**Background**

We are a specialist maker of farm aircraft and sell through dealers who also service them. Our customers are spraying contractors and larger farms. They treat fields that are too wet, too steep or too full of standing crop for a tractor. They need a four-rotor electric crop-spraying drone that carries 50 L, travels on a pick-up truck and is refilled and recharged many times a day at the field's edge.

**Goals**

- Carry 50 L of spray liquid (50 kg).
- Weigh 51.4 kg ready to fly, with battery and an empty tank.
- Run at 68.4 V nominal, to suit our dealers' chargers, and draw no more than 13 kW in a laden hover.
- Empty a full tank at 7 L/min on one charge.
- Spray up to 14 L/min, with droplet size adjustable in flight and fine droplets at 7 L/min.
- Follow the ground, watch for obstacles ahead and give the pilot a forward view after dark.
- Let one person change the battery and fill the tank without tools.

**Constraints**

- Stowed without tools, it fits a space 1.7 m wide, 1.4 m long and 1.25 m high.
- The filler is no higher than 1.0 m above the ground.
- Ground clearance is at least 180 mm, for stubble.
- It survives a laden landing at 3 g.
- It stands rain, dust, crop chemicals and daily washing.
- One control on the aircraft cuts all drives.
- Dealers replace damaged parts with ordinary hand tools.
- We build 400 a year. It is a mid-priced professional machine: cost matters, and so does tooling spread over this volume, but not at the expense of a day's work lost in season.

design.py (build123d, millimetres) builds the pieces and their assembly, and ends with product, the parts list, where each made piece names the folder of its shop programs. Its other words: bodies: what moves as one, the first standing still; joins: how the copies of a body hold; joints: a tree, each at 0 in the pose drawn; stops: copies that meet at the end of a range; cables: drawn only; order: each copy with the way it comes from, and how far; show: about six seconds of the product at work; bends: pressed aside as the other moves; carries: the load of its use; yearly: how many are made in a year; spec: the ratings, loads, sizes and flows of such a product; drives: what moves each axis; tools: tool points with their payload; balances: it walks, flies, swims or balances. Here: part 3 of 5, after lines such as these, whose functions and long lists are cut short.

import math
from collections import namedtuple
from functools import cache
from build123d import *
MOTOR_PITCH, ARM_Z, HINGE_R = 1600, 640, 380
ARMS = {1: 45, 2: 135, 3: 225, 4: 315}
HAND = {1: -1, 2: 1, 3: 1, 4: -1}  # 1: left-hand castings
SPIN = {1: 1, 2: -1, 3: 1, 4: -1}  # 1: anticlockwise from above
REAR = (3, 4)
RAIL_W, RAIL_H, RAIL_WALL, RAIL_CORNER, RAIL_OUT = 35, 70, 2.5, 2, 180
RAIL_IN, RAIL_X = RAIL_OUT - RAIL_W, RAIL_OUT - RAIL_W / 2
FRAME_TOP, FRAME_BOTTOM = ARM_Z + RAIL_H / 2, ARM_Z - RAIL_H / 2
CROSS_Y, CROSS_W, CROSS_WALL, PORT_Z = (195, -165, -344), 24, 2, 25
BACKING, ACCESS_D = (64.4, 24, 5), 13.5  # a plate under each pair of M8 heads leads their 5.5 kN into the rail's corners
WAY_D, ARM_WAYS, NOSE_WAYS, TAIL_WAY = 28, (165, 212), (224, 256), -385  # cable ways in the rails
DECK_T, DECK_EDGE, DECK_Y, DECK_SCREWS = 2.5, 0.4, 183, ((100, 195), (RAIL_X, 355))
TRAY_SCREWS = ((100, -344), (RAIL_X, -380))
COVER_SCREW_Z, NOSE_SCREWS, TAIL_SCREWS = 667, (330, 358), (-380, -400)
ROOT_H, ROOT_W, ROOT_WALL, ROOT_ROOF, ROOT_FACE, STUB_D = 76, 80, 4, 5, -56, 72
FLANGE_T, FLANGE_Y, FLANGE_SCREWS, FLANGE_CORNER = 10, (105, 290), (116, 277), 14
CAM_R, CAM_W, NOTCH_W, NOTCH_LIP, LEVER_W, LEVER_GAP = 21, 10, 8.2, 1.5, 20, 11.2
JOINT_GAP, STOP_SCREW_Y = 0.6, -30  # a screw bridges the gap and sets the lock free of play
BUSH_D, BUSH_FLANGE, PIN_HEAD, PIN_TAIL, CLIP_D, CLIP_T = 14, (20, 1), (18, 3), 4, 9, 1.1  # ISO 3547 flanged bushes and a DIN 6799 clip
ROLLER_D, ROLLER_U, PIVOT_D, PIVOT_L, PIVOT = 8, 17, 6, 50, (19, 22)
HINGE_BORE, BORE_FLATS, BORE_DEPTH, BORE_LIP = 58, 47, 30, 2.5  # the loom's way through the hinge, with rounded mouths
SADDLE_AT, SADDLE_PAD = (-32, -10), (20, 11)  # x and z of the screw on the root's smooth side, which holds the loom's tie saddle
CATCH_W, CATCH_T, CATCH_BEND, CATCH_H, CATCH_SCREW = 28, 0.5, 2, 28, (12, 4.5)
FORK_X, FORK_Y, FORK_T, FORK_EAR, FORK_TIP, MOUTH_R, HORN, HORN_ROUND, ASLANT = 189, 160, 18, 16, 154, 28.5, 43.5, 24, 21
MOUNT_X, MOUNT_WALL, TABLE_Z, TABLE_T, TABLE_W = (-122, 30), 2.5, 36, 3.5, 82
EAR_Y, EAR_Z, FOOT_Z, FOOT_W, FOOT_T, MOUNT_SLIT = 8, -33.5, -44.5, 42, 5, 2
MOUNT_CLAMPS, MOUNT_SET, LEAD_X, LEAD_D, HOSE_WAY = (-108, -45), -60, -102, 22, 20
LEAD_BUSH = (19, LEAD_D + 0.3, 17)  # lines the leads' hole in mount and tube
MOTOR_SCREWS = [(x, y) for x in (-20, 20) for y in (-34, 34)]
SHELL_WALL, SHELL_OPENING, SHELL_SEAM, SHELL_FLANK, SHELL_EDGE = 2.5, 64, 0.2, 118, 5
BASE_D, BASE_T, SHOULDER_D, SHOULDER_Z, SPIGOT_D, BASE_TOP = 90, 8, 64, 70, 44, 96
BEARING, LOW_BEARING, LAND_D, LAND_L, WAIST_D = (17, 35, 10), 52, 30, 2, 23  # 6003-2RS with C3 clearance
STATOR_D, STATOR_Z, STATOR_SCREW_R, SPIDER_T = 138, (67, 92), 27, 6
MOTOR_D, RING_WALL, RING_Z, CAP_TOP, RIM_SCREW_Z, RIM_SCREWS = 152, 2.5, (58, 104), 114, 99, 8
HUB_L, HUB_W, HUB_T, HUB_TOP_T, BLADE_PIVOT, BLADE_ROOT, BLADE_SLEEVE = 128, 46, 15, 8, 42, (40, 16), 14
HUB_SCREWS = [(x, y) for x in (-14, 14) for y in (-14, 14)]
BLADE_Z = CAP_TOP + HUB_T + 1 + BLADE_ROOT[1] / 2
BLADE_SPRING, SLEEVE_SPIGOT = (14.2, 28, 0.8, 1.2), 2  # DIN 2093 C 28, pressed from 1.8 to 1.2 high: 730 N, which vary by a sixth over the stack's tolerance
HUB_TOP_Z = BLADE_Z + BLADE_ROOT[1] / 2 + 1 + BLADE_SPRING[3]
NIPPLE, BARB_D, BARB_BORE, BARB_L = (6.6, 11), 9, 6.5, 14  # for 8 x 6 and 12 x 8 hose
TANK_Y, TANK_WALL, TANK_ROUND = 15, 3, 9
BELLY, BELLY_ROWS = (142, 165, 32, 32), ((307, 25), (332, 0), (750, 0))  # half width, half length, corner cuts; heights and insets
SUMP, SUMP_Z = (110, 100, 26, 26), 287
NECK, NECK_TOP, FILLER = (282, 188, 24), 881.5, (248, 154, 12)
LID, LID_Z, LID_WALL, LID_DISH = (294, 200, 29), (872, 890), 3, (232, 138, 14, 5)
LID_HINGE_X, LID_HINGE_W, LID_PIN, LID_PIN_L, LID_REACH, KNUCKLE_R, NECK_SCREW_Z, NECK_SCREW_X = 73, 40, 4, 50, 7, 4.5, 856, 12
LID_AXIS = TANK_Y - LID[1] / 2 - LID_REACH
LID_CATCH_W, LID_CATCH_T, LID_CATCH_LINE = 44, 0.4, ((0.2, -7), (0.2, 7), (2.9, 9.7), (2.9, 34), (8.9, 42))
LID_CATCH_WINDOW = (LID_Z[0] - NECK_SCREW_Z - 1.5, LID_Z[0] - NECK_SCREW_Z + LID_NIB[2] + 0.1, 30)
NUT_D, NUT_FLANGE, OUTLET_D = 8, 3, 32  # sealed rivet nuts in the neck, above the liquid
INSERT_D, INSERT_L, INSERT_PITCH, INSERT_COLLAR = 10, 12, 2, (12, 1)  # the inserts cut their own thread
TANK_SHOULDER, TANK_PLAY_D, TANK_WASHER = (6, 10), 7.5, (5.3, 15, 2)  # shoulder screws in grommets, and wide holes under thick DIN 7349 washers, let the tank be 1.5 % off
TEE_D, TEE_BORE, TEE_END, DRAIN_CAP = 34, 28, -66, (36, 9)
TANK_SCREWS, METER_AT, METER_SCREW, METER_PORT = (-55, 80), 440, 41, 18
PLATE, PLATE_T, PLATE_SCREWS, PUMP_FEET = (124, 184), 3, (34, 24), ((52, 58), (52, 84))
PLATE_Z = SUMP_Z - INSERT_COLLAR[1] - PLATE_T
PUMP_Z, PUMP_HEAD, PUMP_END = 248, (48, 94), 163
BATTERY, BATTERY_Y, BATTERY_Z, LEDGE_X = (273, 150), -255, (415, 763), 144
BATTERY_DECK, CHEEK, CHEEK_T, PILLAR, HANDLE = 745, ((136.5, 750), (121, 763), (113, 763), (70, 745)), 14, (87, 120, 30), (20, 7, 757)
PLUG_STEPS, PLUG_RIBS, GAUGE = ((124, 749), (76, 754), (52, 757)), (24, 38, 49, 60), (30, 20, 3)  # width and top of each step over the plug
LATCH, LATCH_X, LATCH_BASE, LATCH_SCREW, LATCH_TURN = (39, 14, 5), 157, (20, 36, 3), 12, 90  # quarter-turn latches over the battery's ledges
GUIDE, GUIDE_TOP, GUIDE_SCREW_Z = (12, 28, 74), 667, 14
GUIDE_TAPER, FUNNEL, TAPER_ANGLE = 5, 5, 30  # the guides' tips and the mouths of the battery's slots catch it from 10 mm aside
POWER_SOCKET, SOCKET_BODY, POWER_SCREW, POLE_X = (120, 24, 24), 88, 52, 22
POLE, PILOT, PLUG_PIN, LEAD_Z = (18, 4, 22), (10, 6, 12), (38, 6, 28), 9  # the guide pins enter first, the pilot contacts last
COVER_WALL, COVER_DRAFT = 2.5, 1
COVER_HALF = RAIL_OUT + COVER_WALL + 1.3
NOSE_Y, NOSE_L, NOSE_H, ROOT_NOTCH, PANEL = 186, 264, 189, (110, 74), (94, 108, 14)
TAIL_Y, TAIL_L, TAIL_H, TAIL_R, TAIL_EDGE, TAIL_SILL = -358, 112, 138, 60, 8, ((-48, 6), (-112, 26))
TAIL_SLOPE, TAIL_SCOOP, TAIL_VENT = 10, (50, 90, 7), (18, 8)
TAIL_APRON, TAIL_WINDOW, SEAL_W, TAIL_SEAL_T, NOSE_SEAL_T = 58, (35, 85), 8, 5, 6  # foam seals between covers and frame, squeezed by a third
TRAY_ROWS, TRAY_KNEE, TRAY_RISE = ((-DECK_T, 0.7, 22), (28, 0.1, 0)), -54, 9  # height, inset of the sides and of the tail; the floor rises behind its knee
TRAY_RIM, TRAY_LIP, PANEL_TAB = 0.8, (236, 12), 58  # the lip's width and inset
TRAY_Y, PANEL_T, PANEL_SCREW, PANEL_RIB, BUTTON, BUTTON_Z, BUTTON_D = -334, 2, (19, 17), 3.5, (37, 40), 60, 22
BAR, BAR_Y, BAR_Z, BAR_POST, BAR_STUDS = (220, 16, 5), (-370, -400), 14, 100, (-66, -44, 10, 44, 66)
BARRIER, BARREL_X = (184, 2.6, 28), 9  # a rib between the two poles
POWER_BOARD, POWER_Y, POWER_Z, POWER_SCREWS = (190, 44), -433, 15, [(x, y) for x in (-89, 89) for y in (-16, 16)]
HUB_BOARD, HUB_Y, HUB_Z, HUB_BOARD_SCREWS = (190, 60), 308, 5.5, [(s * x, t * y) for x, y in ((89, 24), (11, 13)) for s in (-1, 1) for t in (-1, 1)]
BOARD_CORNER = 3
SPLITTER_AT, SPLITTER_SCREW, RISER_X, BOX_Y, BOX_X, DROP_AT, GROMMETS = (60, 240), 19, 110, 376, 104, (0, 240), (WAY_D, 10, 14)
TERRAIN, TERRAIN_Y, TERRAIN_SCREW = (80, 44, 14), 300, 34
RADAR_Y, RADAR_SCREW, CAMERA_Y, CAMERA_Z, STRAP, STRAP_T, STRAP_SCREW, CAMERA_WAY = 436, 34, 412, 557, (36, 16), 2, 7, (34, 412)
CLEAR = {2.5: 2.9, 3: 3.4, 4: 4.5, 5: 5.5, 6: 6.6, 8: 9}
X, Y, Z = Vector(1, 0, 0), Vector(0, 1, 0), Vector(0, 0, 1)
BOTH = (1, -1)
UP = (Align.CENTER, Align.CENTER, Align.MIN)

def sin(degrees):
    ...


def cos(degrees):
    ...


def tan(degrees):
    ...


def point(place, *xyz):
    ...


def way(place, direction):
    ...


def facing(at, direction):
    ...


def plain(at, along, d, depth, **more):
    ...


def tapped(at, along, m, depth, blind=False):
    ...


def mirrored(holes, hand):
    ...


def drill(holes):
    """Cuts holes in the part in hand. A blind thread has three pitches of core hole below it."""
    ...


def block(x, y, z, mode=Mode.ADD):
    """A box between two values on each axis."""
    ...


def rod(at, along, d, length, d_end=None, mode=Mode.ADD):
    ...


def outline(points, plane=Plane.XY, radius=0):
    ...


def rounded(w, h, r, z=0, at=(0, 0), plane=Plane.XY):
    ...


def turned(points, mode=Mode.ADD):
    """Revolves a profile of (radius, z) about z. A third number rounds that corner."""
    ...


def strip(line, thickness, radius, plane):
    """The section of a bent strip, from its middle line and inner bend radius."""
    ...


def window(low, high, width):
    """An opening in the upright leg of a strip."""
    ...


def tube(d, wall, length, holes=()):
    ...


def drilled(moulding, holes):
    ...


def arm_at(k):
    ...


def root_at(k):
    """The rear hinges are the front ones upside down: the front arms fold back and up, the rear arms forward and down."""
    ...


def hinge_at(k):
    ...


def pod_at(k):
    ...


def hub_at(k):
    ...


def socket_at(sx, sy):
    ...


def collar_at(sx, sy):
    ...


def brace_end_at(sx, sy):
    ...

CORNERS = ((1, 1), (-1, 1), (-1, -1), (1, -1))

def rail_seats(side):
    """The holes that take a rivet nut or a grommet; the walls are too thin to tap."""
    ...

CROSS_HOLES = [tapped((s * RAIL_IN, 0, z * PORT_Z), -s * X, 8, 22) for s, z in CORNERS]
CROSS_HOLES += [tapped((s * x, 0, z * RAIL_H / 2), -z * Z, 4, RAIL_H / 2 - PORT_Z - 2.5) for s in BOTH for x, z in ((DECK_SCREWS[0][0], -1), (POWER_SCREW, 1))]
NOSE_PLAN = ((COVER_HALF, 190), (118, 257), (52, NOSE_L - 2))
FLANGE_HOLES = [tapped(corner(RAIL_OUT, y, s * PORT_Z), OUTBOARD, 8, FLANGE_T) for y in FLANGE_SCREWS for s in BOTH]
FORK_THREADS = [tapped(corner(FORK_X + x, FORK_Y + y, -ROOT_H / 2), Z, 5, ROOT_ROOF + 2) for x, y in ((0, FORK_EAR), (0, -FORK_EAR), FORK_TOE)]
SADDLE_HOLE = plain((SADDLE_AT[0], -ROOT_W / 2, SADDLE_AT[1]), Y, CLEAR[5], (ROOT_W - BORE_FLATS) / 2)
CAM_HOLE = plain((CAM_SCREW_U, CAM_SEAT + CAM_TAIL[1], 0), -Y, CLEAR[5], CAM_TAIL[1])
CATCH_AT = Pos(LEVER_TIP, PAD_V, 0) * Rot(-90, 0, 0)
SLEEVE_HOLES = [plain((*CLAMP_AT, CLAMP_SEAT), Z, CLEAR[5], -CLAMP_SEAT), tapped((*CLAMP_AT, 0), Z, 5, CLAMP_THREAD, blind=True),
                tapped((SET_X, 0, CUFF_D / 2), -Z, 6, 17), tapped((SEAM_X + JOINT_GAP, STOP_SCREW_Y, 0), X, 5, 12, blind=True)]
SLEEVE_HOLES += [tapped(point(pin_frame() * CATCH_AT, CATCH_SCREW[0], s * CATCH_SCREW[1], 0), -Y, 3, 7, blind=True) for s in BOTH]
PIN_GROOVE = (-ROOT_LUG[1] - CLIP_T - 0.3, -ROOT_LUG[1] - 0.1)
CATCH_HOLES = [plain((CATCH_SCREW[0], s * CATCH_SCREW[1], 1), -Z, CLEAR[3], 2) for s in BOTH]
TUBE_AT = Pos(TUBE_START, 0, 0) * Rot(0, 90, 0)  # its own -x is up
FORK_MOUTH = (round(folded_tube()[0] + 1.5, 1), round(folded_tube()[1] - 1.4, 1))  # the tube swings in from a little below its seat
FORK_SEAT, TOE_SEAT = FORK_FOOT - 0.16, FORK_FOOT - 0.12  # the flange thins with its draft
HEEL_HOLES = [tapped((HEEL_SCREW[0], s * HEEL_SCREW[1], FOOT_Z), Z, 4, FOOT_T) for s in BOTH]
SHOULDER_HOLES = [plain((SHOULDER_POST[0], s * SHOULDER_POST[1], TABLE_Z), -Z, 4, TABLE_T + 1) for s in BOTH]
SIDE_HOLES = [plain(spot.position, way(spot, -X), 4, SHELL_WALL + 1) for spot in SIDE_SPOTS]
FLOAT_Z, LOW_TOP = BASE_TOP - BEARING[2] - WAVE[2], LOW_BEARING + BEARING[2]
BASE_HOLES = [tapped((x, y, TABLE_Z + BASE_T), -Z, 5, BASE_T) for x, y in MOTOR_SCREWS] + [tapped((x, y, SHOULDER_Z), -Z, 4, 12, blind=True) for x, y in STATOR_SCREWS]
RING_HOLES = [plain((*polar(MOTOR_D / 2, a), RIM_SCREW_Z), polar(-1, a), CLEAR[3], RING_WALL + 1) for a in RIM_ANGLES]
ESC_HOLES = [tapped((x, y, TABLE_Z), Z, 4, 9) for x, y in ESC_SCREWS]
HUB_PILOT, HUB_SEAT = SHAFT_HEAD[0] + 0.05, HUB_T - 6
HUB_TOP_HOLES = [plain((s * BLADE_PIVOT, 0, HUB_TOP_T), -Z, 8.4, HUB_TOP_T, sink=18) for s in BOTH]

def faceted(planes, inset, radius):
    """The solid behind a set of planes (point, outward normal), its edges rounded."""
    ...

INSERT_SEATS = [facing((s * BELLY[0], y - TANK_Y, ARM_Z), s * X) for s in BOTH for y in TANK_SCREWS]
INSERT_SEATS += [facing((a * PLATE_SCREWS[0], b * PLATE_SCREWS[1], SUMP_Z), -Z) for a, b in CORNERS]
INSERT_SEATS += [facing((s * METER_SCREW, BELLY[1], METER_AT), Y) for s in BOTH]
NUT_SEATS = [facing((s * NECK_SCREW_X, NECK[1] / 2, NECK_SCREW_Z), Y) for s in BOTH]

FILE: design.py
LID_CATCH_HOLES = [plain((-1, s * NECK_SCREW_X, 0), X, CLEAR[5], 2) for s in BOTH]


def make_lid_catch():
    with BuildPart() as catch:
        extrude(strip(LID_CATCH_LINE, LID_CATCH_T, CATCH_BEND, Plane.XZ), LID_CATCH_W / 2, both=True)
        extrude(window(*LID_CATCH_WINDOW), 10, both=True, mode=Mode.SUBTRACT)
        drill(LID_CATCH_HOLES)
    return catch.part


def make_filler_sieve():
    with BuildPart() as sieve:
        extrude(rounded(FILLER[0] + 8, FILLER[1] + 8, FILLER[2] + 4), 1)
        extrude(rounded(FILLER[0] - 0.6, FILLER[1] - 0.6, FILLER[2]), -70, taper=3)
        extrude(rounded(FILLER[0] - 3, FILLER[1] - 3, FILLER[2] - 1, 1), -70, taper=3, mode=Mode.SUBTRACT)
        with Locations((0, 0, -70)):
            with GridLocations(18, 0, 11, 1):
                Box(8, 110, 4, mode=Mode.SUBTRACT)
    return sieve.part


def make_outlet_screw():
    with BuildPart() as screw:
        turned([(11, -16), (OUTLET_D / 2 - 1, -16), (OUTLET_D / 2 - 1, TANK_WALL), (24, TANK_WALL), (24, 6), (11, 6)])
        with BuildSketch(Plane.XY.offset(6)):
            RegularPolygon(11, 6, major_radius=False)  # for a 22 mm key
        extrude(amount=-10, mode=Mode.SUBTRACT)
    return screw.part


OUTLET_DROP = PUMP_Z - SUMP_Z


def make_outlet_strainer():
    """The drain cap with its mesh basket; it comes out from below, between the pumps."""
    r, (cap, high) = TEE_BORE / 2, DRAIN_CAP
    with BuildPart() as strainer:
        turned([(0, TEE_END - high), (cap / 2, TEE_END - high), (cap / 2, TEE_END), (r, TEE_END), (r, TEE_END + 10), (10, TEE_END + 10), (10, -28), (r - 0.1, -28), (r - 0.1, -22),
                (11, -22), (9, -26), (9, TEE_END), (0, TEE_END)])
        with Locations((0, 0, OUTLET_DROP + 2)):
            with PolarLocations(9.5, 6, 30):
                Box(6, 7, 24, mode=Mode.SUBTRACT)
        with Locations((0, 0, TEE_END - high / 2)):
            with PolarLocations(cap / 2 + 1, 10):
                Cylinder(3, high, mode=Mode.SUBTRACT)
    return strainer.part


def make_outlet_tee():
    r = OUTLET_D / 2 - 1
    with BuildPart() as tee:
        turned([(TEE_BORE / 2, TEE_END), (TEE_D / 2, TEE_END), (TEE_D / 2, -26), (21, -22), (21, -2), (r, -2), (r, -19), (TEE_BORE / 2, -20)])
        for s in BOTH:
            rod((0, s * (TEE_BORE / 2 + 1), OUTLET_DROP), s * Y, BARB_D, (TEE_D - TEE_BORE) / 2 - 1 + BARB_L)
        rod((0, -TEE_D, OUTLET_DROP), Y, BARB_BORE, 2 * TEE_D, mode=Mode.SUBTRACT)
    return tee.part


def make_rivet_nut():
    with BuildPart() as nut:
        turned([(0, -12), (NUT_D / 2, -12), (NUT_D / 2, 0), (8, 0), (8, NUT_FLANGE), (2.5, NUT_FLANGE), (2.5, -10), (0, -10)])
    return nut.part


PUMP_SCREWS = [(a * x, b * y) for x, y in PUMP_FEET for a, b in CORNERS]
PLATE_HOLES = [plain((a * PLATE_SCREWS[0], b * PLATE_SCREWS[1], 0), Z, TANK_PLAY_D, PLATE_T) for a, b in CORNERS]
PLATE_HOLES += [plain((x, y, 0), Z, CLEAR[4], PLATE_T) for x, y in PUMP_SCREWS] + [plain((0, 0, 0), Z, 48, PLATE_T)]


def plate_outline():
    with BuildSketch() as sketch:
        RectangleRounded(*PLATE, 8)
        with GridLocations(0, 120, 1, 2):
            RectangleRounded(76, 44, 8, mode=Mode.SUBTRACT)
    return sketch.sketch


def make_pump_plate():
    with BuildPart() as plate:
        extrude(plate_outline(), PLATE_T)
        drill(PLATE_HOLES)
    return plate.part


PUMP_TOP = PLATE_Z - PUMP_Z
PUMP_HOLES = [tapped((s * x, y, PUMP_TOP), -Z, 4, 10) for x, y in PUMP_FEET for s in BOTH]
PUMP_PORT = (46, 8)


def make_pump():
    with BuildPart() as pump:
        middle = sum(PUMP_HEAD) / 2
        extrude(rounded(124, 52, 3, -PUMP_HEAD[1], (0, -5), Plane.XZ), PUMP_HEAD[1] - PUMP_HEAD[0])
        for s in BOTH:
            block((s * 44, s * 60), (PUMP_HEAD[0] + 3, PUMP_HEAD[1] - 3), (0, PUMP_TOP))
            for z in (13, -17):
                rod((s * 62, middle, z), s * X, 12, 13)  # valve caps
                rod((s * 69, middle, z), s * X, 14, 3)
            rod((s * 28, PUMP_HEAD[1] - 8, -32), Y, 11, 16)
            rod((s * 28, PUMP_HEAD[1] + 8, -33), -Y, 5, 3, mode=Mode.SUBTRACT)
        rod((0, PUMP_HEAD[1], -2), Y, 74, 8)
        rod((0, PUMP_HEAD[1], 0), Y, 60, PUMP_END - PUMP_HEAD[1])
        rod((0, PUMP_END - 8, 0), Y, 68, 5)
        for j in range(8):
            rod(Vector(0, PUMP_END - 3, 0) + Vector(31.5, 0, 0).rotate(Axis.Y, 22.5 + 45 * j), Y, 3.5, 1.5)
        rod((0, PUMP_HEAD[0], 0), -Y, BARB_D, 12)
        rod((PUMP_PORT[0], PUMP_HEAD[0], PUMP_PORT[1]), -Y, BARB_D, BARB_L)  # an outlet on each face; the one not used is capped
        rod((PUMP_PORT[0], PUMP_HEAD[1], PUMP_PORT[1]), Y, BARB_D, BARB_L)
        rod((0, PUMP_HEAD[1] + 10, 0), Y, 30.1, 44.1, mode=Mode.SUBTRACT)
        drill([*PUMP_HOLES, plain((0, PUMP_HEAD[0] - 12, 0), Y, BARB_BORE, PUMP_HEAD[1] - PUMP_HEAD[0] + 23)])
    return pump.part


def make_pump_rotor():
    with BuildPart() as rotor:
        rod((0, PUMP_HEAD[1] + 10.05, 0), Y, 30, 44)
    return rotor.part


def make_flow_meter():
    with BuildPart() as meter:
        extrude(rounded(2 * METER_SCREW + 16, 24, 6, plane=Plane.XZ), -4)
        extrude(rounded(62, 60, 6, plane=Plane.XZ), -28)
        for s in BOTH:
            rod((s * METER_PORT, 16, -42), Z, BARB_D, 84)
            drill([plain((s * METER_PORT, 16, -42), Z, BARB_BORE, 84), plain((s * METER_SCREW, 0, 0), Y, TANK_PLAY_D, 4)])
    return meter.part


SPLITTER_HOLES = [tapped((0, s * SPLITTER_SCREW, 0), Z, 4, 10) for s in BOTH]
SPLITTER_Z, SPLITTER_PORT = 17, (NOSE_WAYS[1] - NOSE_WAYS[0]) / 2


def make_splitter():
    """It hangs under the deck, so that no joint of a hose lies in the electronics' bay."""
    with BuildPart() as splitter:
        extrude(rounded(20, 50, 4), SPLITTER_Z + 7)
        rod((0, 0, SPLITTER_Z + 7), Z, BARB_D, BARB_L)
        for s in BOTH:
            rod((10, s * SPLITTER_PORT, SPLITTER_Z), X, 13, 10)
            rod((0, s * SPLITTER_PORT, SPLITTER_Z), X, 6, 20, mode=Mode.SUBTRACT)
        drill([*SPLITTER_HOLES, plain((0, 0, SPLITTER_Z), Z, BARB_BORE, 7 + BARB_L), plain((0, -SPLITTER_PORT - 3, SPLITTER_Z), Y, 8, 2 * SPLITTER_PORT + 6)])
    return splitter.part


# ================================================================ battery
LATCH_Z = FRAME_TOP + LATCH_BASE[2] + 0.1
GUIDE_HOLES = [plain((GUIDE[0], 0, ARM_Z + s * GUIDE_SCREW_Z - GUIDE_TOP), -X, CLEAR[5], GUIDE[0], sink=11.6) for s in BOTH]


def make_battery_guide():
    with BuildPart() as guide:
        block((0, GUIDE[0]), (-GUIDE[1] / 2, GUIDE[1] / 2), (-GUIDE[2], 0))
        t, w, drop = GUIDE[0], GUIDE[1] / 2, GUIDE_TAPER / tan(TAPER_ANGLE)
        extrude(outline([(t - GUIDE_TAPER, 0), (t, 0), (t, -drop)], Plane.XZ), w, both=True, mode=Mode.SUBTRACT)
        for s in BOTH:
            extrude(outline([(s * (w - GUIDE_TAPER), 0), (s * w, 0), (s * w, -drop)], Plane.YZ), t, mode=Mode.SUBTRACT)
        drill(GUIDE_HOLES)
    return guide.part


LATCH_HOLES = [plain((0, s * LATCH_SCREW, LATCH_BASE[2]), -Z, CLEAR[4], LATCH_BASE[2], sink=9.2) for s in BOTH]
LATCH_POST, LATCH_PEG, LATCH_HUB = 6, (5.1, 2), 14.4


def make_latch_base():
    """A post, a peg for the wing's two stops, and a sprung ball that clicks in at each; the ball is inside."""
    with BuildPart() as base:
        extrude(rounded(*LATCH_BASE[:2], 4), LATCH_BASE[2])
        top = LATCH_Z - FRAME_TOP + LATCH[2] + 0.1
        turned([(0, 0), (LATCH_POST / 2, 0), (LATCH_POST / 2, top), (5, top), (5, top + 2), (0, top + 2)])
        rod((LATCH_PEG[0], 0, 0), Z, LATCH_PEG[1], top - 1)
        drill(LATCH_HOLES)
    return base.part


def make_battery_latch():
    with BuildPart() as latch:
        with BuildSketch():
            with Locations((-LATCH[0] / 4, 0)):
                RectangleRounded(LATCH[0] / 2, LATCH[1], 4)
            Circle(LATCH_HUB / 2)
            with BuildLine(mode=Mode.PRIVATE) as path:
                CenterArc((0, 0), LATCH_PEG[0], 0, -LATCH_TURN)
            SlotArc(path.line.edge(), LATCH_PEG[1] + 0.04, mode=Mode.SUBTRACT)
            Circle(LATCH_POST / 2 + 0.05, mode=Mode.SUBTRACT)
        extrude(amount=LATCH[2])
        extrude(rounded(9, 4, 1.5, LATCH[2], (-11.5, 0)), 10)
    return latch.part


PLUG_Y, PLUG_Z = CROSS_Y[2] - BATTERY_Y, FRAME_TOP + POWER_SOCKET[2] + 1

def make_battery():
    (w, l), (low, high) = BATTERY, BATTERY_Z
    with BuildPart() as battery:
        extrude(rounded(w, l, 4, low), BATTERY_DECK - low)
        for s in BOTH:
            with Locations((0, s * l / 2, (low + 14 + FRAME_TOP) / 2)):
                with GridLocations(19, 0, 13, 1):
                    Box(4.5, 4.5, FRAME_TOP - low - 14, rotation=(0, 0, 45), mode=Mode.SUBTRACT)  # ribs
            block((-w / 2 + 12, w / 2 - 12), (s * (l / 2 - 1), s * l), (low + 11, low + 14), Mode.SUBTRACT)
            for a in BOTH:
                drill([plain((a * (w / 2 - 9), s * l / 2, z), -s * Y, 7, 2) for z in (low + 58, low + 174)])
            block((s * (RAIL_IN - GUIDE[0] - 0.3), s * w), (-GUIDE[1] / 2 - 0.3, GUIDE[1] / 2 + 0.3), (low, GUIDE_TOP), Mode.SUBTRACT)
            floor, side = RAIL_IN - GUIDE[0] - 0.3, GUIDE[1] / 2 + 0.3
            funnel = [outline([(s * x, y) for x, y in ((floor - g, -side - g), (w, -side - g), (w, side + g), (floor - g, side + g))], Plane.XY.offset(low + z))
                      for g, z in ((FUNNEL, 0), (0, FUNNEL / tan(TAPER_ANGLE)))]
            loft(funnel, ruled=True, mode=Mode.SUBTRACT)
            block((s * 130, s * LEDGE_X), (-30, 30), (GUIDE_TOP, LATCH_Z - 0.5))
            cheek = [(s * x, z) for x, z in ((w / 2, BATTERY_DECK), *CHEEK)]
            extrude(outline(cheek, Plane.XZ.offset(l / 2 - 4)), -CHEEK_T)
            extrude(outline([*cheek[:3], (s * PILLAR[1], BATTERY_DECK)], Plane.XZ.offset(l / 2 - 4)), 4 - (l + PILLAR[2]) / 2)
            pillar = [(PILLAR[0] - 5, BATTERY_DECK), (CHEEK[1][0], BATTERY_DECK), CHEEK[1], (PILLAR[0] + 3, high), (PILLAR[0], high - 3)]
            extrude(outline([(s * x, z) for x, z in pillar], Plane.XZ), PILLAR[2] / 2, both=True)
            for a in BOTH:
                extrude(rounded(20, 30, 4, low, (s * (w / 2 - 14), a * (l / 2 - 19))), -2.5, taper=20)  # feet
        extrude(rounded(*HANDLE[:2], 3, 0, (0, HANDLE[2] - HANDLE[1] / 2), Plane.YZ), PILLAR[0] + 4, both=True)
        extrude(rounded(130, 84, 12, BATTERY_DECK), -22, taper=15, mode=Mode.SUBTRACT)  # room for the fingers
        face, sill = PLUG_Y - POWER_SOCKET[1] / 2 + 1, BATTERY_DECK - 22
        block((-SOCKET_BODY / 2 - 2, SOCKET_BODY / 2 + 2), (face, -l / 2), (PLUG_Z, sill))
        for j, (wide, top) in enumerate(PLUG_STEPS):
            with BuildPart() as step:
                extrude(rounded(wide, 36 + 2 * j, 2, sill, (0, face + 22)), top - sill)
                chamfer(step.edges().group_by(Axis.Z)[-1], 1.5)
        extrude(rounded(*GAUGE[:2], 4, top, (0, face + 18)), GAUGE[2], taper=20)  # button and gauge
        for s in BOTH:
            for x in PLUG_RIBS:
                block((s * (x - 1), s * (x + 1)), (face, face + 6), (sill, BATTERY_DECK + 1))
            drill([plain((s * sum(PLUG_RIBS[:2]) / 2, face, BATTERY_DECK - 2), Y, 6, 6)])
        for x, (wide, thick, deep) in ((POLE_X, POLE), (-POLE_X, POLE), (0, PILOT)):  # the live contacts lie deep in slots that no finger enters
            block((x - wide / 2 - 0.2, x + wide / 2 + 0.2), (PLUG_Y - thick / 2, PLUG_Y + thick / 2), (PLUG_Z, PLUG_Z + deep), Mode.SUBTRACT)
        drill([plain((s * PLUG_PIN[0], PLUG_Y, PLUG_Z), Z, PLUG_PIN[1] + 0.4, PLUG_PIN[2], sink=PLUG_PIN[1] + 4) for s in BOTH])
    return battery.part


def contact(wide, thick, high):
    """A blade with a tapered tip, on a foot that reaches the socket's back."""
    top = POWER_SOCKET[2]
    with BuildPart() as blade:
        block((-wide / 2, wide / 2), (-POWER_SOCKET[1] / 2, thick / 2), (LEAD_Z - 3, LEAD_Z + 3))
        block((-wide / 2, wide / 2), (-thick / 2, thick / 2), (LEAD_Z, top + high))
        chamfer(blade.edges().group_by(Axis.Z)[-1], 1.5)
    return blade.part


def make_socket_contact():
    return contact(*POLE)


def make_pilot_contact():
    return contact(*PILOT)


def make_power_socket():
    """Its pins and contacts float by 1.5 mm in the shell; that is inside."""
    x, d, high = PLUG_PIN
    with BuildPart() as socket:
        extrude(rounded(*POWER_SOCKET[:2], 3), 5)
        extrude(rounded(SOCKET_BODY, POWER_SOCKET[1], 0.5), POWER_SOCKET[2])
        add(make_pilot_contact(), mode=Mode.SUBTRACT)
        for s in BOTH:
            add(Pos(s * POLE_X, 0, 0) * make_socket_contact(), mode=Mode.SUBTRACT)
            rod((s * x, 0, POWER_SOCKET[2]), Z, d, high - 4)
            rod((s * x, 0, POWER_SOCKET[2] + high - 4), Z, d, 4, d - 4)
            drill([plain((s * POWER_SCREW, 0, 0), Z, CLEAR[4], 5)])
    return socket.part


# ================================================================ covers (from the deck's level, at the cover's inner end)
def wall_plane(a, b, lean=COVER_DRAFT):
    return a, Vector(b[1] - a[1], a[0] - b[0]).normalized() + Z * tan(lean)


def both_sides(planes):
    return [(Vector(s * Vector(at).X, Vector(at).Y, Vector(at).Z), Vector(s * Vector(n).X, Vector(n).Y, Vector(n).Z)) for at, n in planes for s in BOTH]


@cache
def nose_body(inset=0.0):
    """Two sloping shoulders, and between them a hump that runs down to the radar."""
    floor = ((0, 0, -20), -Z)
    shoulders = both_sides([wall_plane((COVER_HALF, 0), NOSE_PLAN[0]), wall_plane(*NOSE_PLAN[:2]), wall_plane(*NOSE_PLAN[1:]),
                            ((COVER_HALF, 0, 116), (0.36, 0.06, 1)), ((118, 257, 74), (0.12, 0.56, 1)), ((COVER_HALF, 190, 78), (0.75, 0.62, 1))])
    hump = both_sides([((86, 0, 130), (1, 0.11, 0.1)), ((46, 0, NOSE_H), (1, 0.02, 0.75)), ((42, NOSE_L, 116), (1, 0.55, 1.1))])
    with BuildPart() as body:
        add(faceted([floor, ((0, 0, 0), (0, -1, tan(COVER_DRAFT))), *shoulders], inset, 6 - inset))
        add(faceted([floor, ((0, 4, 0), (0, -1, tan(COVER_DRAFT))), ((0, NOSE_L, 0), (0, 1, tan(COVER_DRAFT))), ((0, 0, NOSE_H), Z), ((0, NOSE_L, 118), (0, 0.47, 1)), *hump], inset, 6 - inset))
    return body.part


def panel_outline(y, play=0.0):
    with BuildSketch(Plane.XZ.offset(-y)) as sketch:
        Rectangle(PANEL[0] - 2 * play, PANEL[1] - play, align=(Align.CENTER, Align.MIN))
        fillet(sketch.vertices().group_by(Axis.Y)[-1], PANEL[2] - play)
    return sketch.sketch


def nose_notches():
    with BuildPart() as notches:
        block((-200, 200), (-10, ROOT_NOTCH[0]), (0, ROOT_NOTCH[1]))
        extrude(panel_outline(NOSE_L + 5), 20)
    return notches.part


def cover_holes(screws, y0):
    return [plain((s * COVER_HALF, y - y0, COVER_SCREW_Z - FRAME_BOTTOM), -s * X, CLEAR[4], 5) for s in BOTH for y in screws]


def nose_moulding():
    with BuildPart() as cover:
        add(nose_body())
        add(nose_body(COVER_WALL), mode=Mode.SUBTRACT)
        split(bisect_by=Plane.XY, keep=Keep.TOP)
        add(nose_notches(), mode=Mode.SUBTRACT)
    return cover.part


def make_nose_cover():
    return drilled(nose_moulding(), cover_holes(NOSE_SCREWS, NOSE_Y))


def tail_plan(inset, z, front=0, short=0):
    with BuildSketch(Plane.XY.offset(z)) as plan:
        with Locations((0, (front - TAIL_L + short) / 2)):
            Rectangle(2 * (COVER_HALF - inset), TAIL_L - short + front - 2 * inset)
        fillet(plan.vertices().group_by(Axis.Y)[0], TAIL_R - short - inset)
        fillet(plan.vertices().group_by(Axis.Y)[-1], 2 * TAIL_EDGE - inset)
    return plan.sketch


def tail_body(inset=0.0):
    with BuildPart() as body:
        extrude(tail_plan(inset, 0), TAIL_H + 5, taper=COVER_DRAFT)
        split(bisect_by=Plane(origin=(0, 0, TAIL_H), z_dir=(0, -sin(TAIL_SLOPE), cos(TAIL_SLOPE))).offset(-inset), keep=Keep.BOTTOM)
        fillet(body.faces().sort_by(Axis.Z)[-1].edges(), TAIL_EDGE - inset)
        (floor, brim, depth), top = TAIL_SCOOP, TAIL_H - inset  # a hollow in front of the battery's gauge
        extrude(outline([(-brim, top), (-floor, top - depth), (floor, top - depth), (brim, top)], Plane.XZ), TAIL_L, both=True, mode=Mode.SUBTRACT)
    return body.part


def below_sill(drop=0.0):
    """All that lies under the seam between tail cover and tray, which rises toward the tail."""
    (y0, z0), (y1, z1) = TAIL_SILL
    with BuildPart() as below:
        extrude(outline([(80, -30), (80, z0 - drop), (y0, z0 - drop), (y1, z1 - drop), (y1 - 40, z1 - drop), (y1 - 40, -30)], Plane.YZ), 230, both=True)
    return below.part


def tail_notches():
    with BuildPart() as notches:
        add(below_sill())
        block((-200, 200), (-TAIL_EDGE, 5), (0, TAIL_APRON))
        for s in BOTH:
            block((s * (RAIL_IN - 0.5), s * 200), (-2 * TAIL_EDGE - 1, 5), (0, RAIL_H + 0.5))
        block((-TAIL_WINDOW[0], TAIL_WINDOW[0]), (-TAIL_EDGE, 5), (0, TAIL_WINDOW[1]))  # the socket's leads
        extrude(panel_outline(-TAIL_L + 10), 20)
    return notches.part


def tail_moulding():
    with BuildPart() as cover:
        add(tail_body())
        add(tail_body(COVER_WALL), mode=Mode.SUBTRACT)
        add(tail_notches(), mode=Mode.SUBTRACT)
    return cover.part


def make_tail_cover():
    return drilled(tail_moulding(), cover_holes(TAIL_SCREWS, TAIL_Y))


def seal_outline(half):
    return outline(half + [(-x, y) for x, y in half[::-1]], radius=2)


def tail_seal_outline():
    """Along the back of the rear cross member, and over the socket's leads."""
    (x, top), low, end = TAIL_WINDOW, RAIL_H - 2 - SEAL_W, RAIL_IN - 0.5
    return seal_outline([(x, top), (x, low), (end, low), (end, low + SEAL_W), (x + SEAL_W, low + SEAL_W), (x + SEAL_W, top + SEAL_W)])


def nose_seal_outline():
    """On the front cross member and the rails, under the edge of the cover's notch."""
    x, y, end = COVER_HALF, -2, ROOT_NOTCH[0] - 1
    return seal_outline([(x, y), (x, end), (x - SEAL_W - 1, end), (x - SEAL_W - 1, y + SEAL_W + 1)])


def make_tail_seal():
    with BuildPart() as seal:
        extrude(tail_seal_outline(), TAIL_SEAL_T)
    return seal.part


def make_nose_seal():
    with BuildPart() as seal:
        extrude(nose_seal_outline(), NOSE_SEAL_T)
    return seal.part


PANEL_AT = Pos(0, 0.3 - TAIL_L + PANEL_T, 0) * Rot(90 - COVER_DRAFT, 0, 0)
BAR_POSTS = [(s * BAR_POST, y - TAIL_Y) for y in BAR_Y for s in BOTH]
BOARD_POSTS = [(x, POWER_Y - TAIL_Y + y) for x, y in POWER_SCREWS]
TRAY_DRILLED = [plain(point(PANEL_AT, s * PANEL_SCREW[0], PANEL_SCREW[1], 0), way(PANEL_AT, -Z), CLEAR[4], PANEL_RIB) for s in BOTH]


TRAY_RAMP = Plane(origin=(0, TRAY_KNEE, -DECK_T), z_dir=(0, TRAY_RISE, TAIL_L + TRAY_KNEE))


def tray_body(inset=0.0):
    with BuildPart() as body:
        loft([tail_plan(sides + inset, z, 60, tail + inset / 4) for z, sides, tail in TRAY_ROWS], ruled=True)
        with BuildSketch(Plane.YZ) as side:
            floor = inset - DECK_T
            Polygon((TRAY_KNEE, floor), (70, floor), (70, 40), (-TAIL_L, 40), (-TAIL_L, floor + TRAY_RISE), align=None)
            fillet(side.vertices().sort_by_distance((TRAY_KNEE, floor))[0], 60)
        extrude(amount=200, both=True, mode=Mode.INTERSECT)
        fillet(body.edges(Select.NEW), 3.8 - inset)
    return body.part


def panel_pocket(out=0.0):
    with BuildPart() as pocket:
        extrude(outline([(s * (PANEL_TAB / 2 + out), y - TAIL_L) for s, y in ((1, -5), (1, 25), (-1, 25), (-1, -5))]), 40, taper=-3)
        split(bisect_by=TRAY_RAMP.offset(COVER_WALL - out))
    return pocket.part


def tray_moulding():
    """Undercut between its rim, which follows the cover's edge, and a thin lip along its floor."""
    with BuildPart() as tray:
        add(tray_body())
        with BuildPart():
            add(panel_pocket(COVER_WALL))
            split(bisect_by=Plane(origin=(0, -TAIL_L, 0), z_dir=(0, 1, tan(COVER_DRAFT))))
        extrude(rounded(TRAY_LIP[0], 12, 3, 0, (0, TRAY_LIP[1] + 6 - TAIL_L)), 13, taper=-COVER_DRAFT)
        with BuildPart():
            extrude(tail_plan(-TRAY_RIM, 0, 60), 30)
            add(below_sill(0.3 + COVER_WALL), mode=Mode.SUBTRACT)
        add(tray_body(COVER_WALL), mode=Mode.SUBTRACT)
        add(panel_pocket(), mode=Mode.SUBTRACT)
        add(below_sill(0.3), mode=Mode.INTERSECT)
        block((-200, 200), (TRAY_Y - TAIL_Y, 100), (-10, 50), Mode.SUBTRACT)
        for s in BOTH:
            extrude(rounded(14, PANEL_RIB, 1, 0, (s * PANEL_SCREW[0], PANEL_AT.position.Y + PANEL_RIB / 2)), PANEL_SCREW[1] + 8, taper=COVER_DRAFT)
        between = sum(BAR_Y) / 2 - TAIL_Y
        extrude(rounded(*BARRIER[:2], 1, 0, (0, between)), BARRIER[2], taper=COVER_DRAFT)
        fillet(tray.faces().sort_by_distance((0, between + 5, 1))[0].inner_wires()[0].edges(), 0.8)
        for posts, height, d, deep in ((BAR_POSTS, BAR_Z, 3.3, BAR_Z), (BOARD_POSTS, POWER_Z, 2.3, 9)):
            for x, y in posts:
                rod((x, y, 0), Z, 2.6 * d + 0.5, height, 2.6 * d)
                rod((x, y, height), -Z, d, deep, d - 0.2, Mode.SUBTRACT)
        extrude(rounded(500, 500, 1, plane=TRAY_RAMP), -30, mode=Mode.SUBTRACT)
        drill([plain((s * x, y - TAIL_Y, 0), -Z, CLEAR[4], DECK_T) for x, y in TRAY_SCREWS for s in BOTH])
    return tray.part


def make_tail_tray():
    return drilled(tray_moulding(), TRAY_DRILLED)


PANEL_HOLES = [plain((s * PANEL_SCREW[0], PANEL_SCREW[1], 0), Z, CLEAR[4], PANEL_T) for s in BOTH] + [plain((0, BUTTON_Z, 0), Z, BUTTON_D + 0.3, PANEL_T)]


def tail_panel_outline():
    with BuildSketch() as sketch:
        add(Plane.XZ.to_local_coords(panel_outline(0, 0.4)))
        Rectangle(2 * PANEL[0], 2 * (TAIL_SILL[1][1] + 0.2), mode=Mode.SUBTRACT)
        with Locations((0, TRAY_RISE + 0.5)):
            RectangleRounded(PANEL_TAB, 30, 2, align=(Align.CENTER, Align.MIN))
        with Locations((0, PANEL_SCREW[1])):
            RectangleRounded(*TAIL_VENT, 1.5, mode=Mode.SUBTRACT)
    return sketch.sketch


def make_tail_panel():
    with BuildPart() as panel:
        extrude(tail_panel_outline(), PANEL_T, dir=Z)
        drill(PANEL_HOLES)
    return panel.part


def make_vent():
    with BuildPart() as vent:  # its membrane passes air and no water
        extrude(rounded(TAIL_VENT[0] + 4, TAIL_VENT[1] + 4, 2), 0.8)
        extrude(rounded(TAIL_VENT[0] - 0.4, TAIL_VENT[1] - 0.4, 1.5), -PANEL_T)
        extrude(rounded(TAIL_VENT[0] - 2, TAIL_VENT[1] - 2, 1, 0.8), -2, mode=Mode.SUBTRACT)
    return vent.part


# ================================================================ electrics
def make_button():
    with BuildPart() as button:
        extrude(rounded(*BUTTON, 6), 4, taper=15)
        rod((0, 0, 0), -Z, BUTTON_D, 22)
    return button.part


BAR_CUT = [plain((s * BAR_POST, 0, BAR[2]), -Z, CLEAR[4], BAR[2]) for s in BOTH]
BAR_THREADS = [tapped((x, 0, BAR[2]), -Z, 5, BAR[2]) for x in BAR_STUDS] + [tapped((-POLE_X, 0, BAR[2]), -Z, 6, BAR[2])]


def bar_outline():
    return rounded(*BAR[:2], 3)


def make_busbar():
    with BuildPart() as bar:
        extrude(bar_outline(), BAR[2])
        drill(BAR_CUT + BAR_THREADS)
    return bar.part


def make_cable_lug(barrel=8, high=12):
    with BuildPart() as lug:
        extrude(rounded(11, 11, 4), 1.5)
        extrude(rounded(5, 7, 0.5, 0, (BARREL_X - 2, 0)), 1.5)
        rod((BARREL_X, 0, 0), Z, barrel, 1.5 + high)
        Hole(CLEAR[5] / 2)
    return lug.part


def make_feed_fuse():
    return make_cable_lug(9, 24)


def make_main_lug():
    with BuildPart() as lug:
        extrude(rounded(20, 16, 3), 3)
        block((-10, 10), (5, 12), (0, 3))
        block((-10, 10), (7, 12), (0, 18))
        Hole(CLEAR[6] / 2)
    return lug.part


def board(size, screws):
    with BuildPart() as part:
        extrude(rounded(*size, BOARD_CORNER), 1.6)
        with Locations(*screws):
            Hole(1.6)
    return part.part


def make_power_board():
    return board(POWER_BOARD, POWER_SCREWS)


def make_hub_board():
    return board(HUB_BOARD, HUB_BOARD_SCREWS)


def make_module(w, l, h):
    with BuildPart() as module:  # a sealed box on a damping pad
        extrude(rounded(w - 6, l - 6, 2), 2)
        extrude(rounded(w, l, 4, 2), h)
        chamfer(module.edges().group_by(Axis.Z)[-1], 1.5)
        block((-w / 4, w / 4), (-l / 2, -l / 2 - 3), (7, 13))
    return module.part


RADAR_HOLES = [tapped((s * RADAR_SCREW, 0, 0), Z, 4, 10) for s in BOTH]


def make_radar():
    with BuildPart() as radar:
        extrude(panel_outline(NOSE_Y + NOSE_L - RADAR_Y - 1, 0.6), 24)
        drill(RADAR_HOLES)
    return radar.part


TERRAIN_HOLES = [tapped((s * TERRAIN_SCREW, 0, 0), Z, 4, 10) for s in BOTH]


def make_terrain_radar():
    with BuildPart() as radar:
        extrude(rounded(*TERRAIN[:2], 6), TERRAIN[2])
        chamfer(radar.edges().group_by(Axis.Z)[-1], 2)
        drill(TERRAIN_HOLES)
    return radar.part


STRAP_DROP = FRAME_BOTTOM - DECK_T - CAMERA_Z - 22
STRAP_LINE = [(s * (STRAP[0] - STRAP_T) / 2, z) for s, z in ((-1, -STRAP_DROP - 6), (-1, -STRAP_T / 2), (1, -STRAP_T / 2), (1, -STRAP_DROP - 6))]
STRAP_HOLES = [plain((s * STRAP_SCREW, 0, 0), -Z, CLEAR[4], STRAP_T) for s in BOTH] + [plain((s * STRAP[0] / 2, 0, -STRAP_DROP), -s * X, CLEAR[4], STRAP_T) for s in BOTH]


def make_camera_strap():
    with BuildPart() as strap:
        extrude(strip(STRAP_LINE, STRAP_T, STRAP_T, Plane.XZ), STRAP[1] / 2, both=True)
        drill(STRAP_HOLES)
    return strap.part


CAMERA_HOLES = [tapped((s * (STRAP[0] / 2 - STRAP_T), 0, 22), -s * X, 4, 9) for s in BOTH]


def make_camera():
    with BuildPart() as camera:
        extrude(rounded(108, 30, 14.9, -16, plane=Plane.XZ), 32)
        rod((STRAP_T - STRAP[0] / 2, 0, 22), X, 10, STRAP[0] - 2 * STRAP_T)
        block((STRAP_T - STRAP[0] / 2, STRAP[0] / 2 - STRAP_T), (-4, 4), (0, 22))
        for x, z in ((-36, 0), (0, -3), (36, 0)):  # a lamp on each side of the lens
            rod((x, -12, z), Y, 27, 32)
            rod((x, 20, z), -Y, 18, 3, 14, Mode.SUBTRACT)
        drill(CAMERA_HOLES)
    return camera.part


def make_satellite_aerial():
    with BuildPart() as aerial:
        turned([(0, -8), (4, -8), (4, 0), (12, 0), (12, 6), (8, 10), (8, 34), (14, 36), (13, 80), (10, 83), (0, 83)])
    return aerial.part


def make_whip_aerial():
    with BuildPart() as aerial:
        turned([(0, -8), (4, -8), (4, 0), (6, 0), (6, 12), (4, 16), (2.5, 145), (0, 145)])
    return aerial.part


# ================================================================ standard parts
HEADS = {"ISO4762": {2.5: (4.5, 2.5, 2), 3: (5.5, 3, 2.5), 4: (7, 4, 3), 5: (8.5, 5, 4), 6: (10, 6, 5), 8: (13, 8, 6)},
         "ISO7380": {3: (5.7, 1.65, 2), 4: (7.6, 2.2, 2.5), 5: (9.5, 2.75, 3)}, "ISO10642": {4: (8.96, 2.48, 2.5), 5: (11.2, 3.1, 3), 8: (17.92, 4.96, 5)},
         "ISO4026": {4: (4, 0, 2), 5: (5, 0, 2.5), 6: (6, 0, 3)}, "TAPPING": {2.9: (5.5, 2.4, 2), 3.5: (6.6, 2.9, 2.5), 4.2: (8, 3.5, 3)}}


@cache
def make_screw(name):
    kind, size = name.split()
    d, length = map(float, size.lstrip("M").split("x"))
    across, high, key = HEADS[kind][d]
    r, head = d / 2, across / 2
    top = {"ISO4762": [(r, 0), (head, 0), (head, 0.9 * high), (0.9 * head, high)], "ISO10642": [(r, -high), (head, 0)], "ISO4026": [(r, 0)]}.get(
        kind, [(r, 0), (head, 0), (head, 0.2 * high), (0.8 * head, 0.65 * high), (0.5 * head, high)])
    tip = [(0.2 * r, -length), (r, 0.8 * d - length)] if kind == "TAPPING" else [(0.8 * r, -length), (r, 0.1 * d - length)]
    with BuildPart() as screw:
        turned([(0, -length), *tip, *top, (0, top[-1][1])])
        with BuildSketch(Plane.XY.offset(top[-1][1])):
            RegularPolygon(key / 2, 6, major_radius=False)
        extrude(amount=-0.35 * d, mode=Mode.SUBTRACT)
    return screw.part


def make_nut(m, flats, high, collar=0):
    with BuildPart() as nut:
        with BuildSketch():
            RegularPolygon(flats / 2, 6, major_radius=False)
        extrude(amount=high)
        if collar:
            rod((0, 0, high), Z, flats - 0.5, collar, flats - 1.5)
        Hole(m / 2)
    return nut.part


def make_ring(bore, outside, high):
    return tube(outside, (outside - bore) / 2, high)


def make_flush_nut(m):
    r = m / 2 + 1
    with BuildPart() as nut:
        turned([(m / 2, 0), (r + 0.5, 0), (r, -0.5), (r, -2 * m - 3), (m / 2, -2 * m - 3)])
    return nut.part


def make_grommet(hole):
    r = hole / 2
    with BuildPart() as grommet:
        turned([(r - 2, 1.5), (r + 1.5, 1.5), (r + 1.5, 0), (r, 0), (r, -DECK_T), (r + 1.5, -DECK_T), (r + 0.5, -DECK_T - 1.5), (r - 2, -DECK_T - 1.5)])
    return grommet.part


def make_dowel(d, length):
    with BuildPart() as dowel:
        Cylinder(d / 2, length, align=UP)
        chamfer(dowel.edges().filter_by(GeomType.CIRCLE), d / 10)
    return dowel.part


def make_clip():
    with BuildPart() as clip:
        add(make_ring(CLIP_D, 18.5, CLIP_T))
        block((0, 10), (-3.8, 3.8), (0, CLIP_T), Mode.SUBTRACT)
    return clip.part


# ================================================================ where each copy stands
def per_arm(frame, *spots):
    return [frame(k) * spot for k in ARMS for spot in spots or [Pos()]]


def heads(holes, rise=0.0):
    """The places of screws whose heads bear so far above the mouths of these holes."""
    return [facing(h.at - h.along * rise, -h.along) for h in holes]


def on(frames, spots):
    return [frame * spot for frame in frames for spot in spots]


def sleeve_screws(holes, rise):
    return [root_at(k) * spot for k in ARMS for spot in heads(mirrored(holes, HAND[k]), rise)]


def in_rails(kind):
    return [Pos(side * RAIL_X, 0, ARM_Z) * spot for side in BOTH for spot in heads(rail_seats(side)[kind])]


def pin_at(k):
    return hinge_at(k) * Rot(180 * (way(hinge_at(k), Z).Z < 0), 0, 0)


def saddle_at(k):
    return root_at(k) * Plane(origin=(SADDLE_AT[0], -HAND[k] * BORE_FLATS / 2, SADDLE_AT[1]), x_dir=X, z_dir=HAND[k] * Y).location


def fork_at(k):
    (sx, sy), high = CORNERS[k - 1], 1 if k in REAR else -1
    return Plane(origin=(sx * FORK_X, sy * FORK_Y, ARM_Z + high * ROOT_H / 2), x_dir=sx * X, z_dir=-sx * high * Y).location


def of_hand(hands, hand, frame, spots=(Pos(),)):
    return [frame(k) * spot for k in ARMS if hands[k] == hand for spot in spots]


CROSSES = [Pos(0, y, ARM_Z) for y in CROSS_Y]
SOCKETS, COLLARS, BRACE_ENDS = ([at(*c) for c in CORNERS] for at in (socket_at, collar_at, brace_end_at))
HALF_TURNS = [Pos(), Rot(0, 0, 180)]
DECK, NOSE, TAIL, TANK = Pos(0, 0, FRAME_BOTTOM), Pos(0, NOSE_Y, FRAME_BOTTOM), Pos(0, TAIL_Y, FRAME_BOTTOM), Pos(0, TANK_Y, 0)
LID_AT = TANK * Pos(0, 0, LID_Z[0])
PUMPS = [TANK * Pos(0, 0, PUMP_Z) * turn for turn in HALF_TURNS]
GUIDES = [Pos(0, BATTERY_Y, GUIDE_TOP) * turn * Pos(-RAIL_IN, 0, 0) for turn in HALF_TURNS]
LATCHES = [Pos(s * LATCH_X, BATTERY_Y, FRAME_TOP) * turn for s, turn in zip(BOTH, HALF_TURNS)]
BARS = [Pos(0, y, FRAME_BOTTOM + BAR_Z) * turn for y, turn in zip(BAR_Y, HALF_TURNS[::-1])]
LUGS, MAIN_LUGS = on(BARS, [Pos(x, 0, BAR[2]) * HALF_TURNS[x < 0] for x in BAR_STUDS]), on(BARS, [Pos(-POLE_X, 0, BAR[2])])
FEED_FUSE = LUGS[2]
POWER_AT, HUB_AT = DECK * Pos(0, POWER_Y, POWER_Z), DECK * Pos(0, HUB_Y, HUB_Z)
FLIP = Rot(180, 0, 0)
SPLITTERS = [DECK * Pos(s * SPLITTER_AT[0], SPLITTER_AT[1], -DECK_T) * turn * FLIP for s, turn in zip(BOTH, HALF_TURNS)]
TERRAIN_AT, OUTLET = DECK * Pos(0, TERRAIN_Y, -DECK_T) * FLIP, TANK * Pos(0, 0, SUMP_Z)
SUCTION = [pump * facing((0, TEE_D / 2 + 0.5, 0), Y) for pump in PUMPS]
DELIVERY = [pump * facing((PUMP_PORT[0], y + s / 2, PUMP_PORT[1]), s * Y) for pump, y, s in zip(PUMPS, PUMP_HEAD[::-1], BOTH)]  # the hoses' clipped ends; their runs are among the cables
STRAP_AT, CAMERA_AT = DECK * Pos(0, CAMERA_Y, -DECK_T), Pos(0, CAMERA_Y, CAMERA_Z)
METER = TANK * Pos(0, BELLY[1] + INSERT_COLLAR[1], METER_AT)
BLADES = [turn * Pos(BLADE_PIVOT, 0, BLADE_Z) for turn in HALF_TURNS]
NUTS, INSERTS = on([TANK], NUT_SEATS), [TANK * seat * Pos(0, 0, INSERT_COLLAR[1]) for seat in INSERT_SEATS]
LID_HINGES = [Pos(s * LID_HINGE_X, LID_AXIS, LID_Z[0]) for s in BOTH]
TANK_WASHERS = on(INSERTS[4:8], [Pos(0, 0, PLATE_T)]) + on(INSERTS[8:], [Pos(0, 0, 4)])
BEARINGS = per_arm(pod_at, Pos(0, 0, LOW_BEARING), Pos(0, 0, BASE_TOP - BEARING[2]))
COVER_RISE = 0.07 - (COVER_SCREW_Z - FRAME_BOTTOM) * tan(COVER_DRAFT)
BACKED = RAIL_WALL + BACKING[2]
BACKINGS = [Plane(origin=(s * x, y, ARM_Z), x_dir=Z, z_dir=s * inward * X).location for s in BOTH
            for x, inward, ys in ((RAIL_IN + RAIL_WALL, 1, CROSS_Y), (RAIL_OUT - RAIL_WALL, -1, [end * y for end in BOTH for y in FLANGE_SCREWS])) for y in ys]

PLACES = {
    "Right rail": [Pos(RAIL_X, 0, ARM_Z)], "Left rail": [Pos(-RAIL_X, 0, ARM_Z)], "Cross member": CROSSES,
    "Small flush nut": in_rails("M4"), "Large flush nut": in_rails("M5"),
    "Backing plate": BACKINGS, "Frame screw": on(CROSSES, heads(CROSS_HOLES[:4], BACKED)),
    "Right root": of_hand(HAND, -1, root_at), "Left root": of_hand(HAND, 1, root_at), "Root screw": sleeve_screws(FLANGE_HOLES, BACKED),
    "Lock cam": per_arm(hinge_at), "Cam screw": per_arm(hinge_at, *heads([CAM_HOLE])), "Loom saddle": per_arm(saddle_at), "Saddle screw": sleeve_screws([SADDLE_HOLE], 0),
    "Fork": [fork_at(k) for k in ARMS], "Fork washer": sleeve_screws(FORK_THREADS[2:], TOE_SEAT),
    "Fork screw": sleeve_screws(FORK_THREADS[:2], FORK_SEAT) + sleeve_screws(FORK_THREADS[2:], TOE_SEAT + TANK_WASHER[2]),
    "Fork lip": per_arm(fork_at, *on([Pos(FORK_TIP, FORK_MOUTH[1], 0)], [Pos(), FLIP])),
    "Right sleeve": of_hand(HAND, -1, root_at), "Left sleeve": of_hand(HAND, 1, root_at),
    "Hinge bush": per_arm(hinge_at, Pos(), FLIP), "Stop screw": sleeve_screws(SLEEVE_HOLES[3:4], JOINT_GAP),
    "Hinge pin": per_arm(pin_at), "Pin clip": per_arm(pin_at, Pos(0, 0, PIN_GROOVE[0] + 0.05) * Rot(0, 0, -90)),
    "Lock lever": per_arm(hinge_at), "Lock roller": per_arm(hinge_at, Pos(ROLLER_U, 0, -LEVER_W / 2)), "Lever pin": per_arm(hinge_at, Pos(*PIVOT, -PIVOT_L / 2)),
    "Catch": per_arm(hinge_at, CATCH_AT), "Catch screw": on(per_arm(hinge_at, CATCH_AT), heads(CATCH_HOLES, CATCH_T - 1)),
    "Arm tube": per_arm(arm_at, TUBE_AT), "Sleeve screw": sleeve_screws(SLEEVE_HOLES[:1], 0), "Sleeve set screw": sleeve_screws(SLEEVE_HOLES[2:3], -1),
    "Motor mount": per_arm(pod_at), "Mount screw": per_arm(pod_at, *(facing((x, EAR_Y, EAR_Z), Y) for x in MOUNT_CLAMPS)),

    "Mount set screw": per_arm(pod_at, Pos(MOUNT_SET, 0, TABLE_Z - 1)), "Lead bush": per_arm(pod_at, Pos(LEAD_X, 0, TABLE_Z - LEAD_BUSH[2])),
    "Motor controller": per_arm(pod_at), "Controller screw": per_arm(pod_at, *heads(ESC_HOLES, TABLE_T)),
    "Pod shoulder": per_arm(pod_at), "Shoulder screw": per_arm(pod_at, *(facing(hole.at - Z * TABLE_T, -Z) for hole in SHOULDER_HOLES)),
    "Pod shell": per_arm(pod_at), "Shell screw": per_arm(pod_at, *heads(HEEL_HOLES, SHELL_WALL)), "Flank screw": per_arm(pod_at, *heads(SIDE_HOLES)),
    "Motor base": per_arm(pod_at), "Motor screw": per_arm(pod_at, *(facing((x, y, TABLE_Z - TABLE_T), -Z) for x, y in MOTOR_SCREWS)),
    "Bearing outer ring": BEARINGS, "Bearing inner ring": BEARINGS, "Bearing spacer": per_arm(pod_at, Pos(0, 0, LOW_TOP)),
    "Bearing wave spring": per_arm(pod_at, Pos(0, 0, FLOAT_Z)),
    "Stator": per_arm(pod_at), "Stator screw": per_arm(pod_at, *heads(BASE_HOLES[4:], SPIDER_T)),
    "Rotor ring": per_arm(pod_at), "Magnet ring": per_arm(pod_at), "Rotor cap": per_arm(pod_at), "Rim screw": per_arm(pod_at, *heads(RING_HOLES)),
    "Motor shaft": per_arm(pod_at), "Shaft washer": per_arm(pod_at, Pos(0, 0, LOW_BEARING) * FLIP), "Shaft screw": per_arm(pod_at, Pos(0, 0, LOW_BEARING - 2) * FLIP),
    "Hub": per_arm(hub_at, Pos(0, 0, CAP_TOP)), "Hub screw": per_arm(pod_at, *(Pos(x, y, CAP_TOP + HUB_SEAT) for x, y in HUB_SCREWS)),
    "CCW blade": of_hand(SPIN, 1, hub_at, BLADES), "CW blade": of_hand(SPIN, -1, hub_at, BLADES),
    "Blade sleeve": per_arm(hub_at, *on(BLADES, [Pos(0, 0, -BLADE_ROOT[1] / 2 - 1 - SLEEVE_SPIGOT)])), "Blade spring": per_arm(hub_at, *on(BLADES, [Pos(0, 0, BLADE_ROOT[1] / 2 + 1)])),
    "Blade washer": per_arm(hub_at, *(at * Pos(0, 0, z) for z in (-BLADE_ROOT[1] / 2 - 1, BLADE_ROOT[1] / 2) for at in BLADES)),
    "Hub top": per_arm(hub_at, Pos(0, 0, HUB_TOP_Z)), "Blade screw": per_arm(hub_at, *on([Pos(0, 0, HUB_TOP_Z)], heads(HUB_TOP_HOLES, -0.04))),
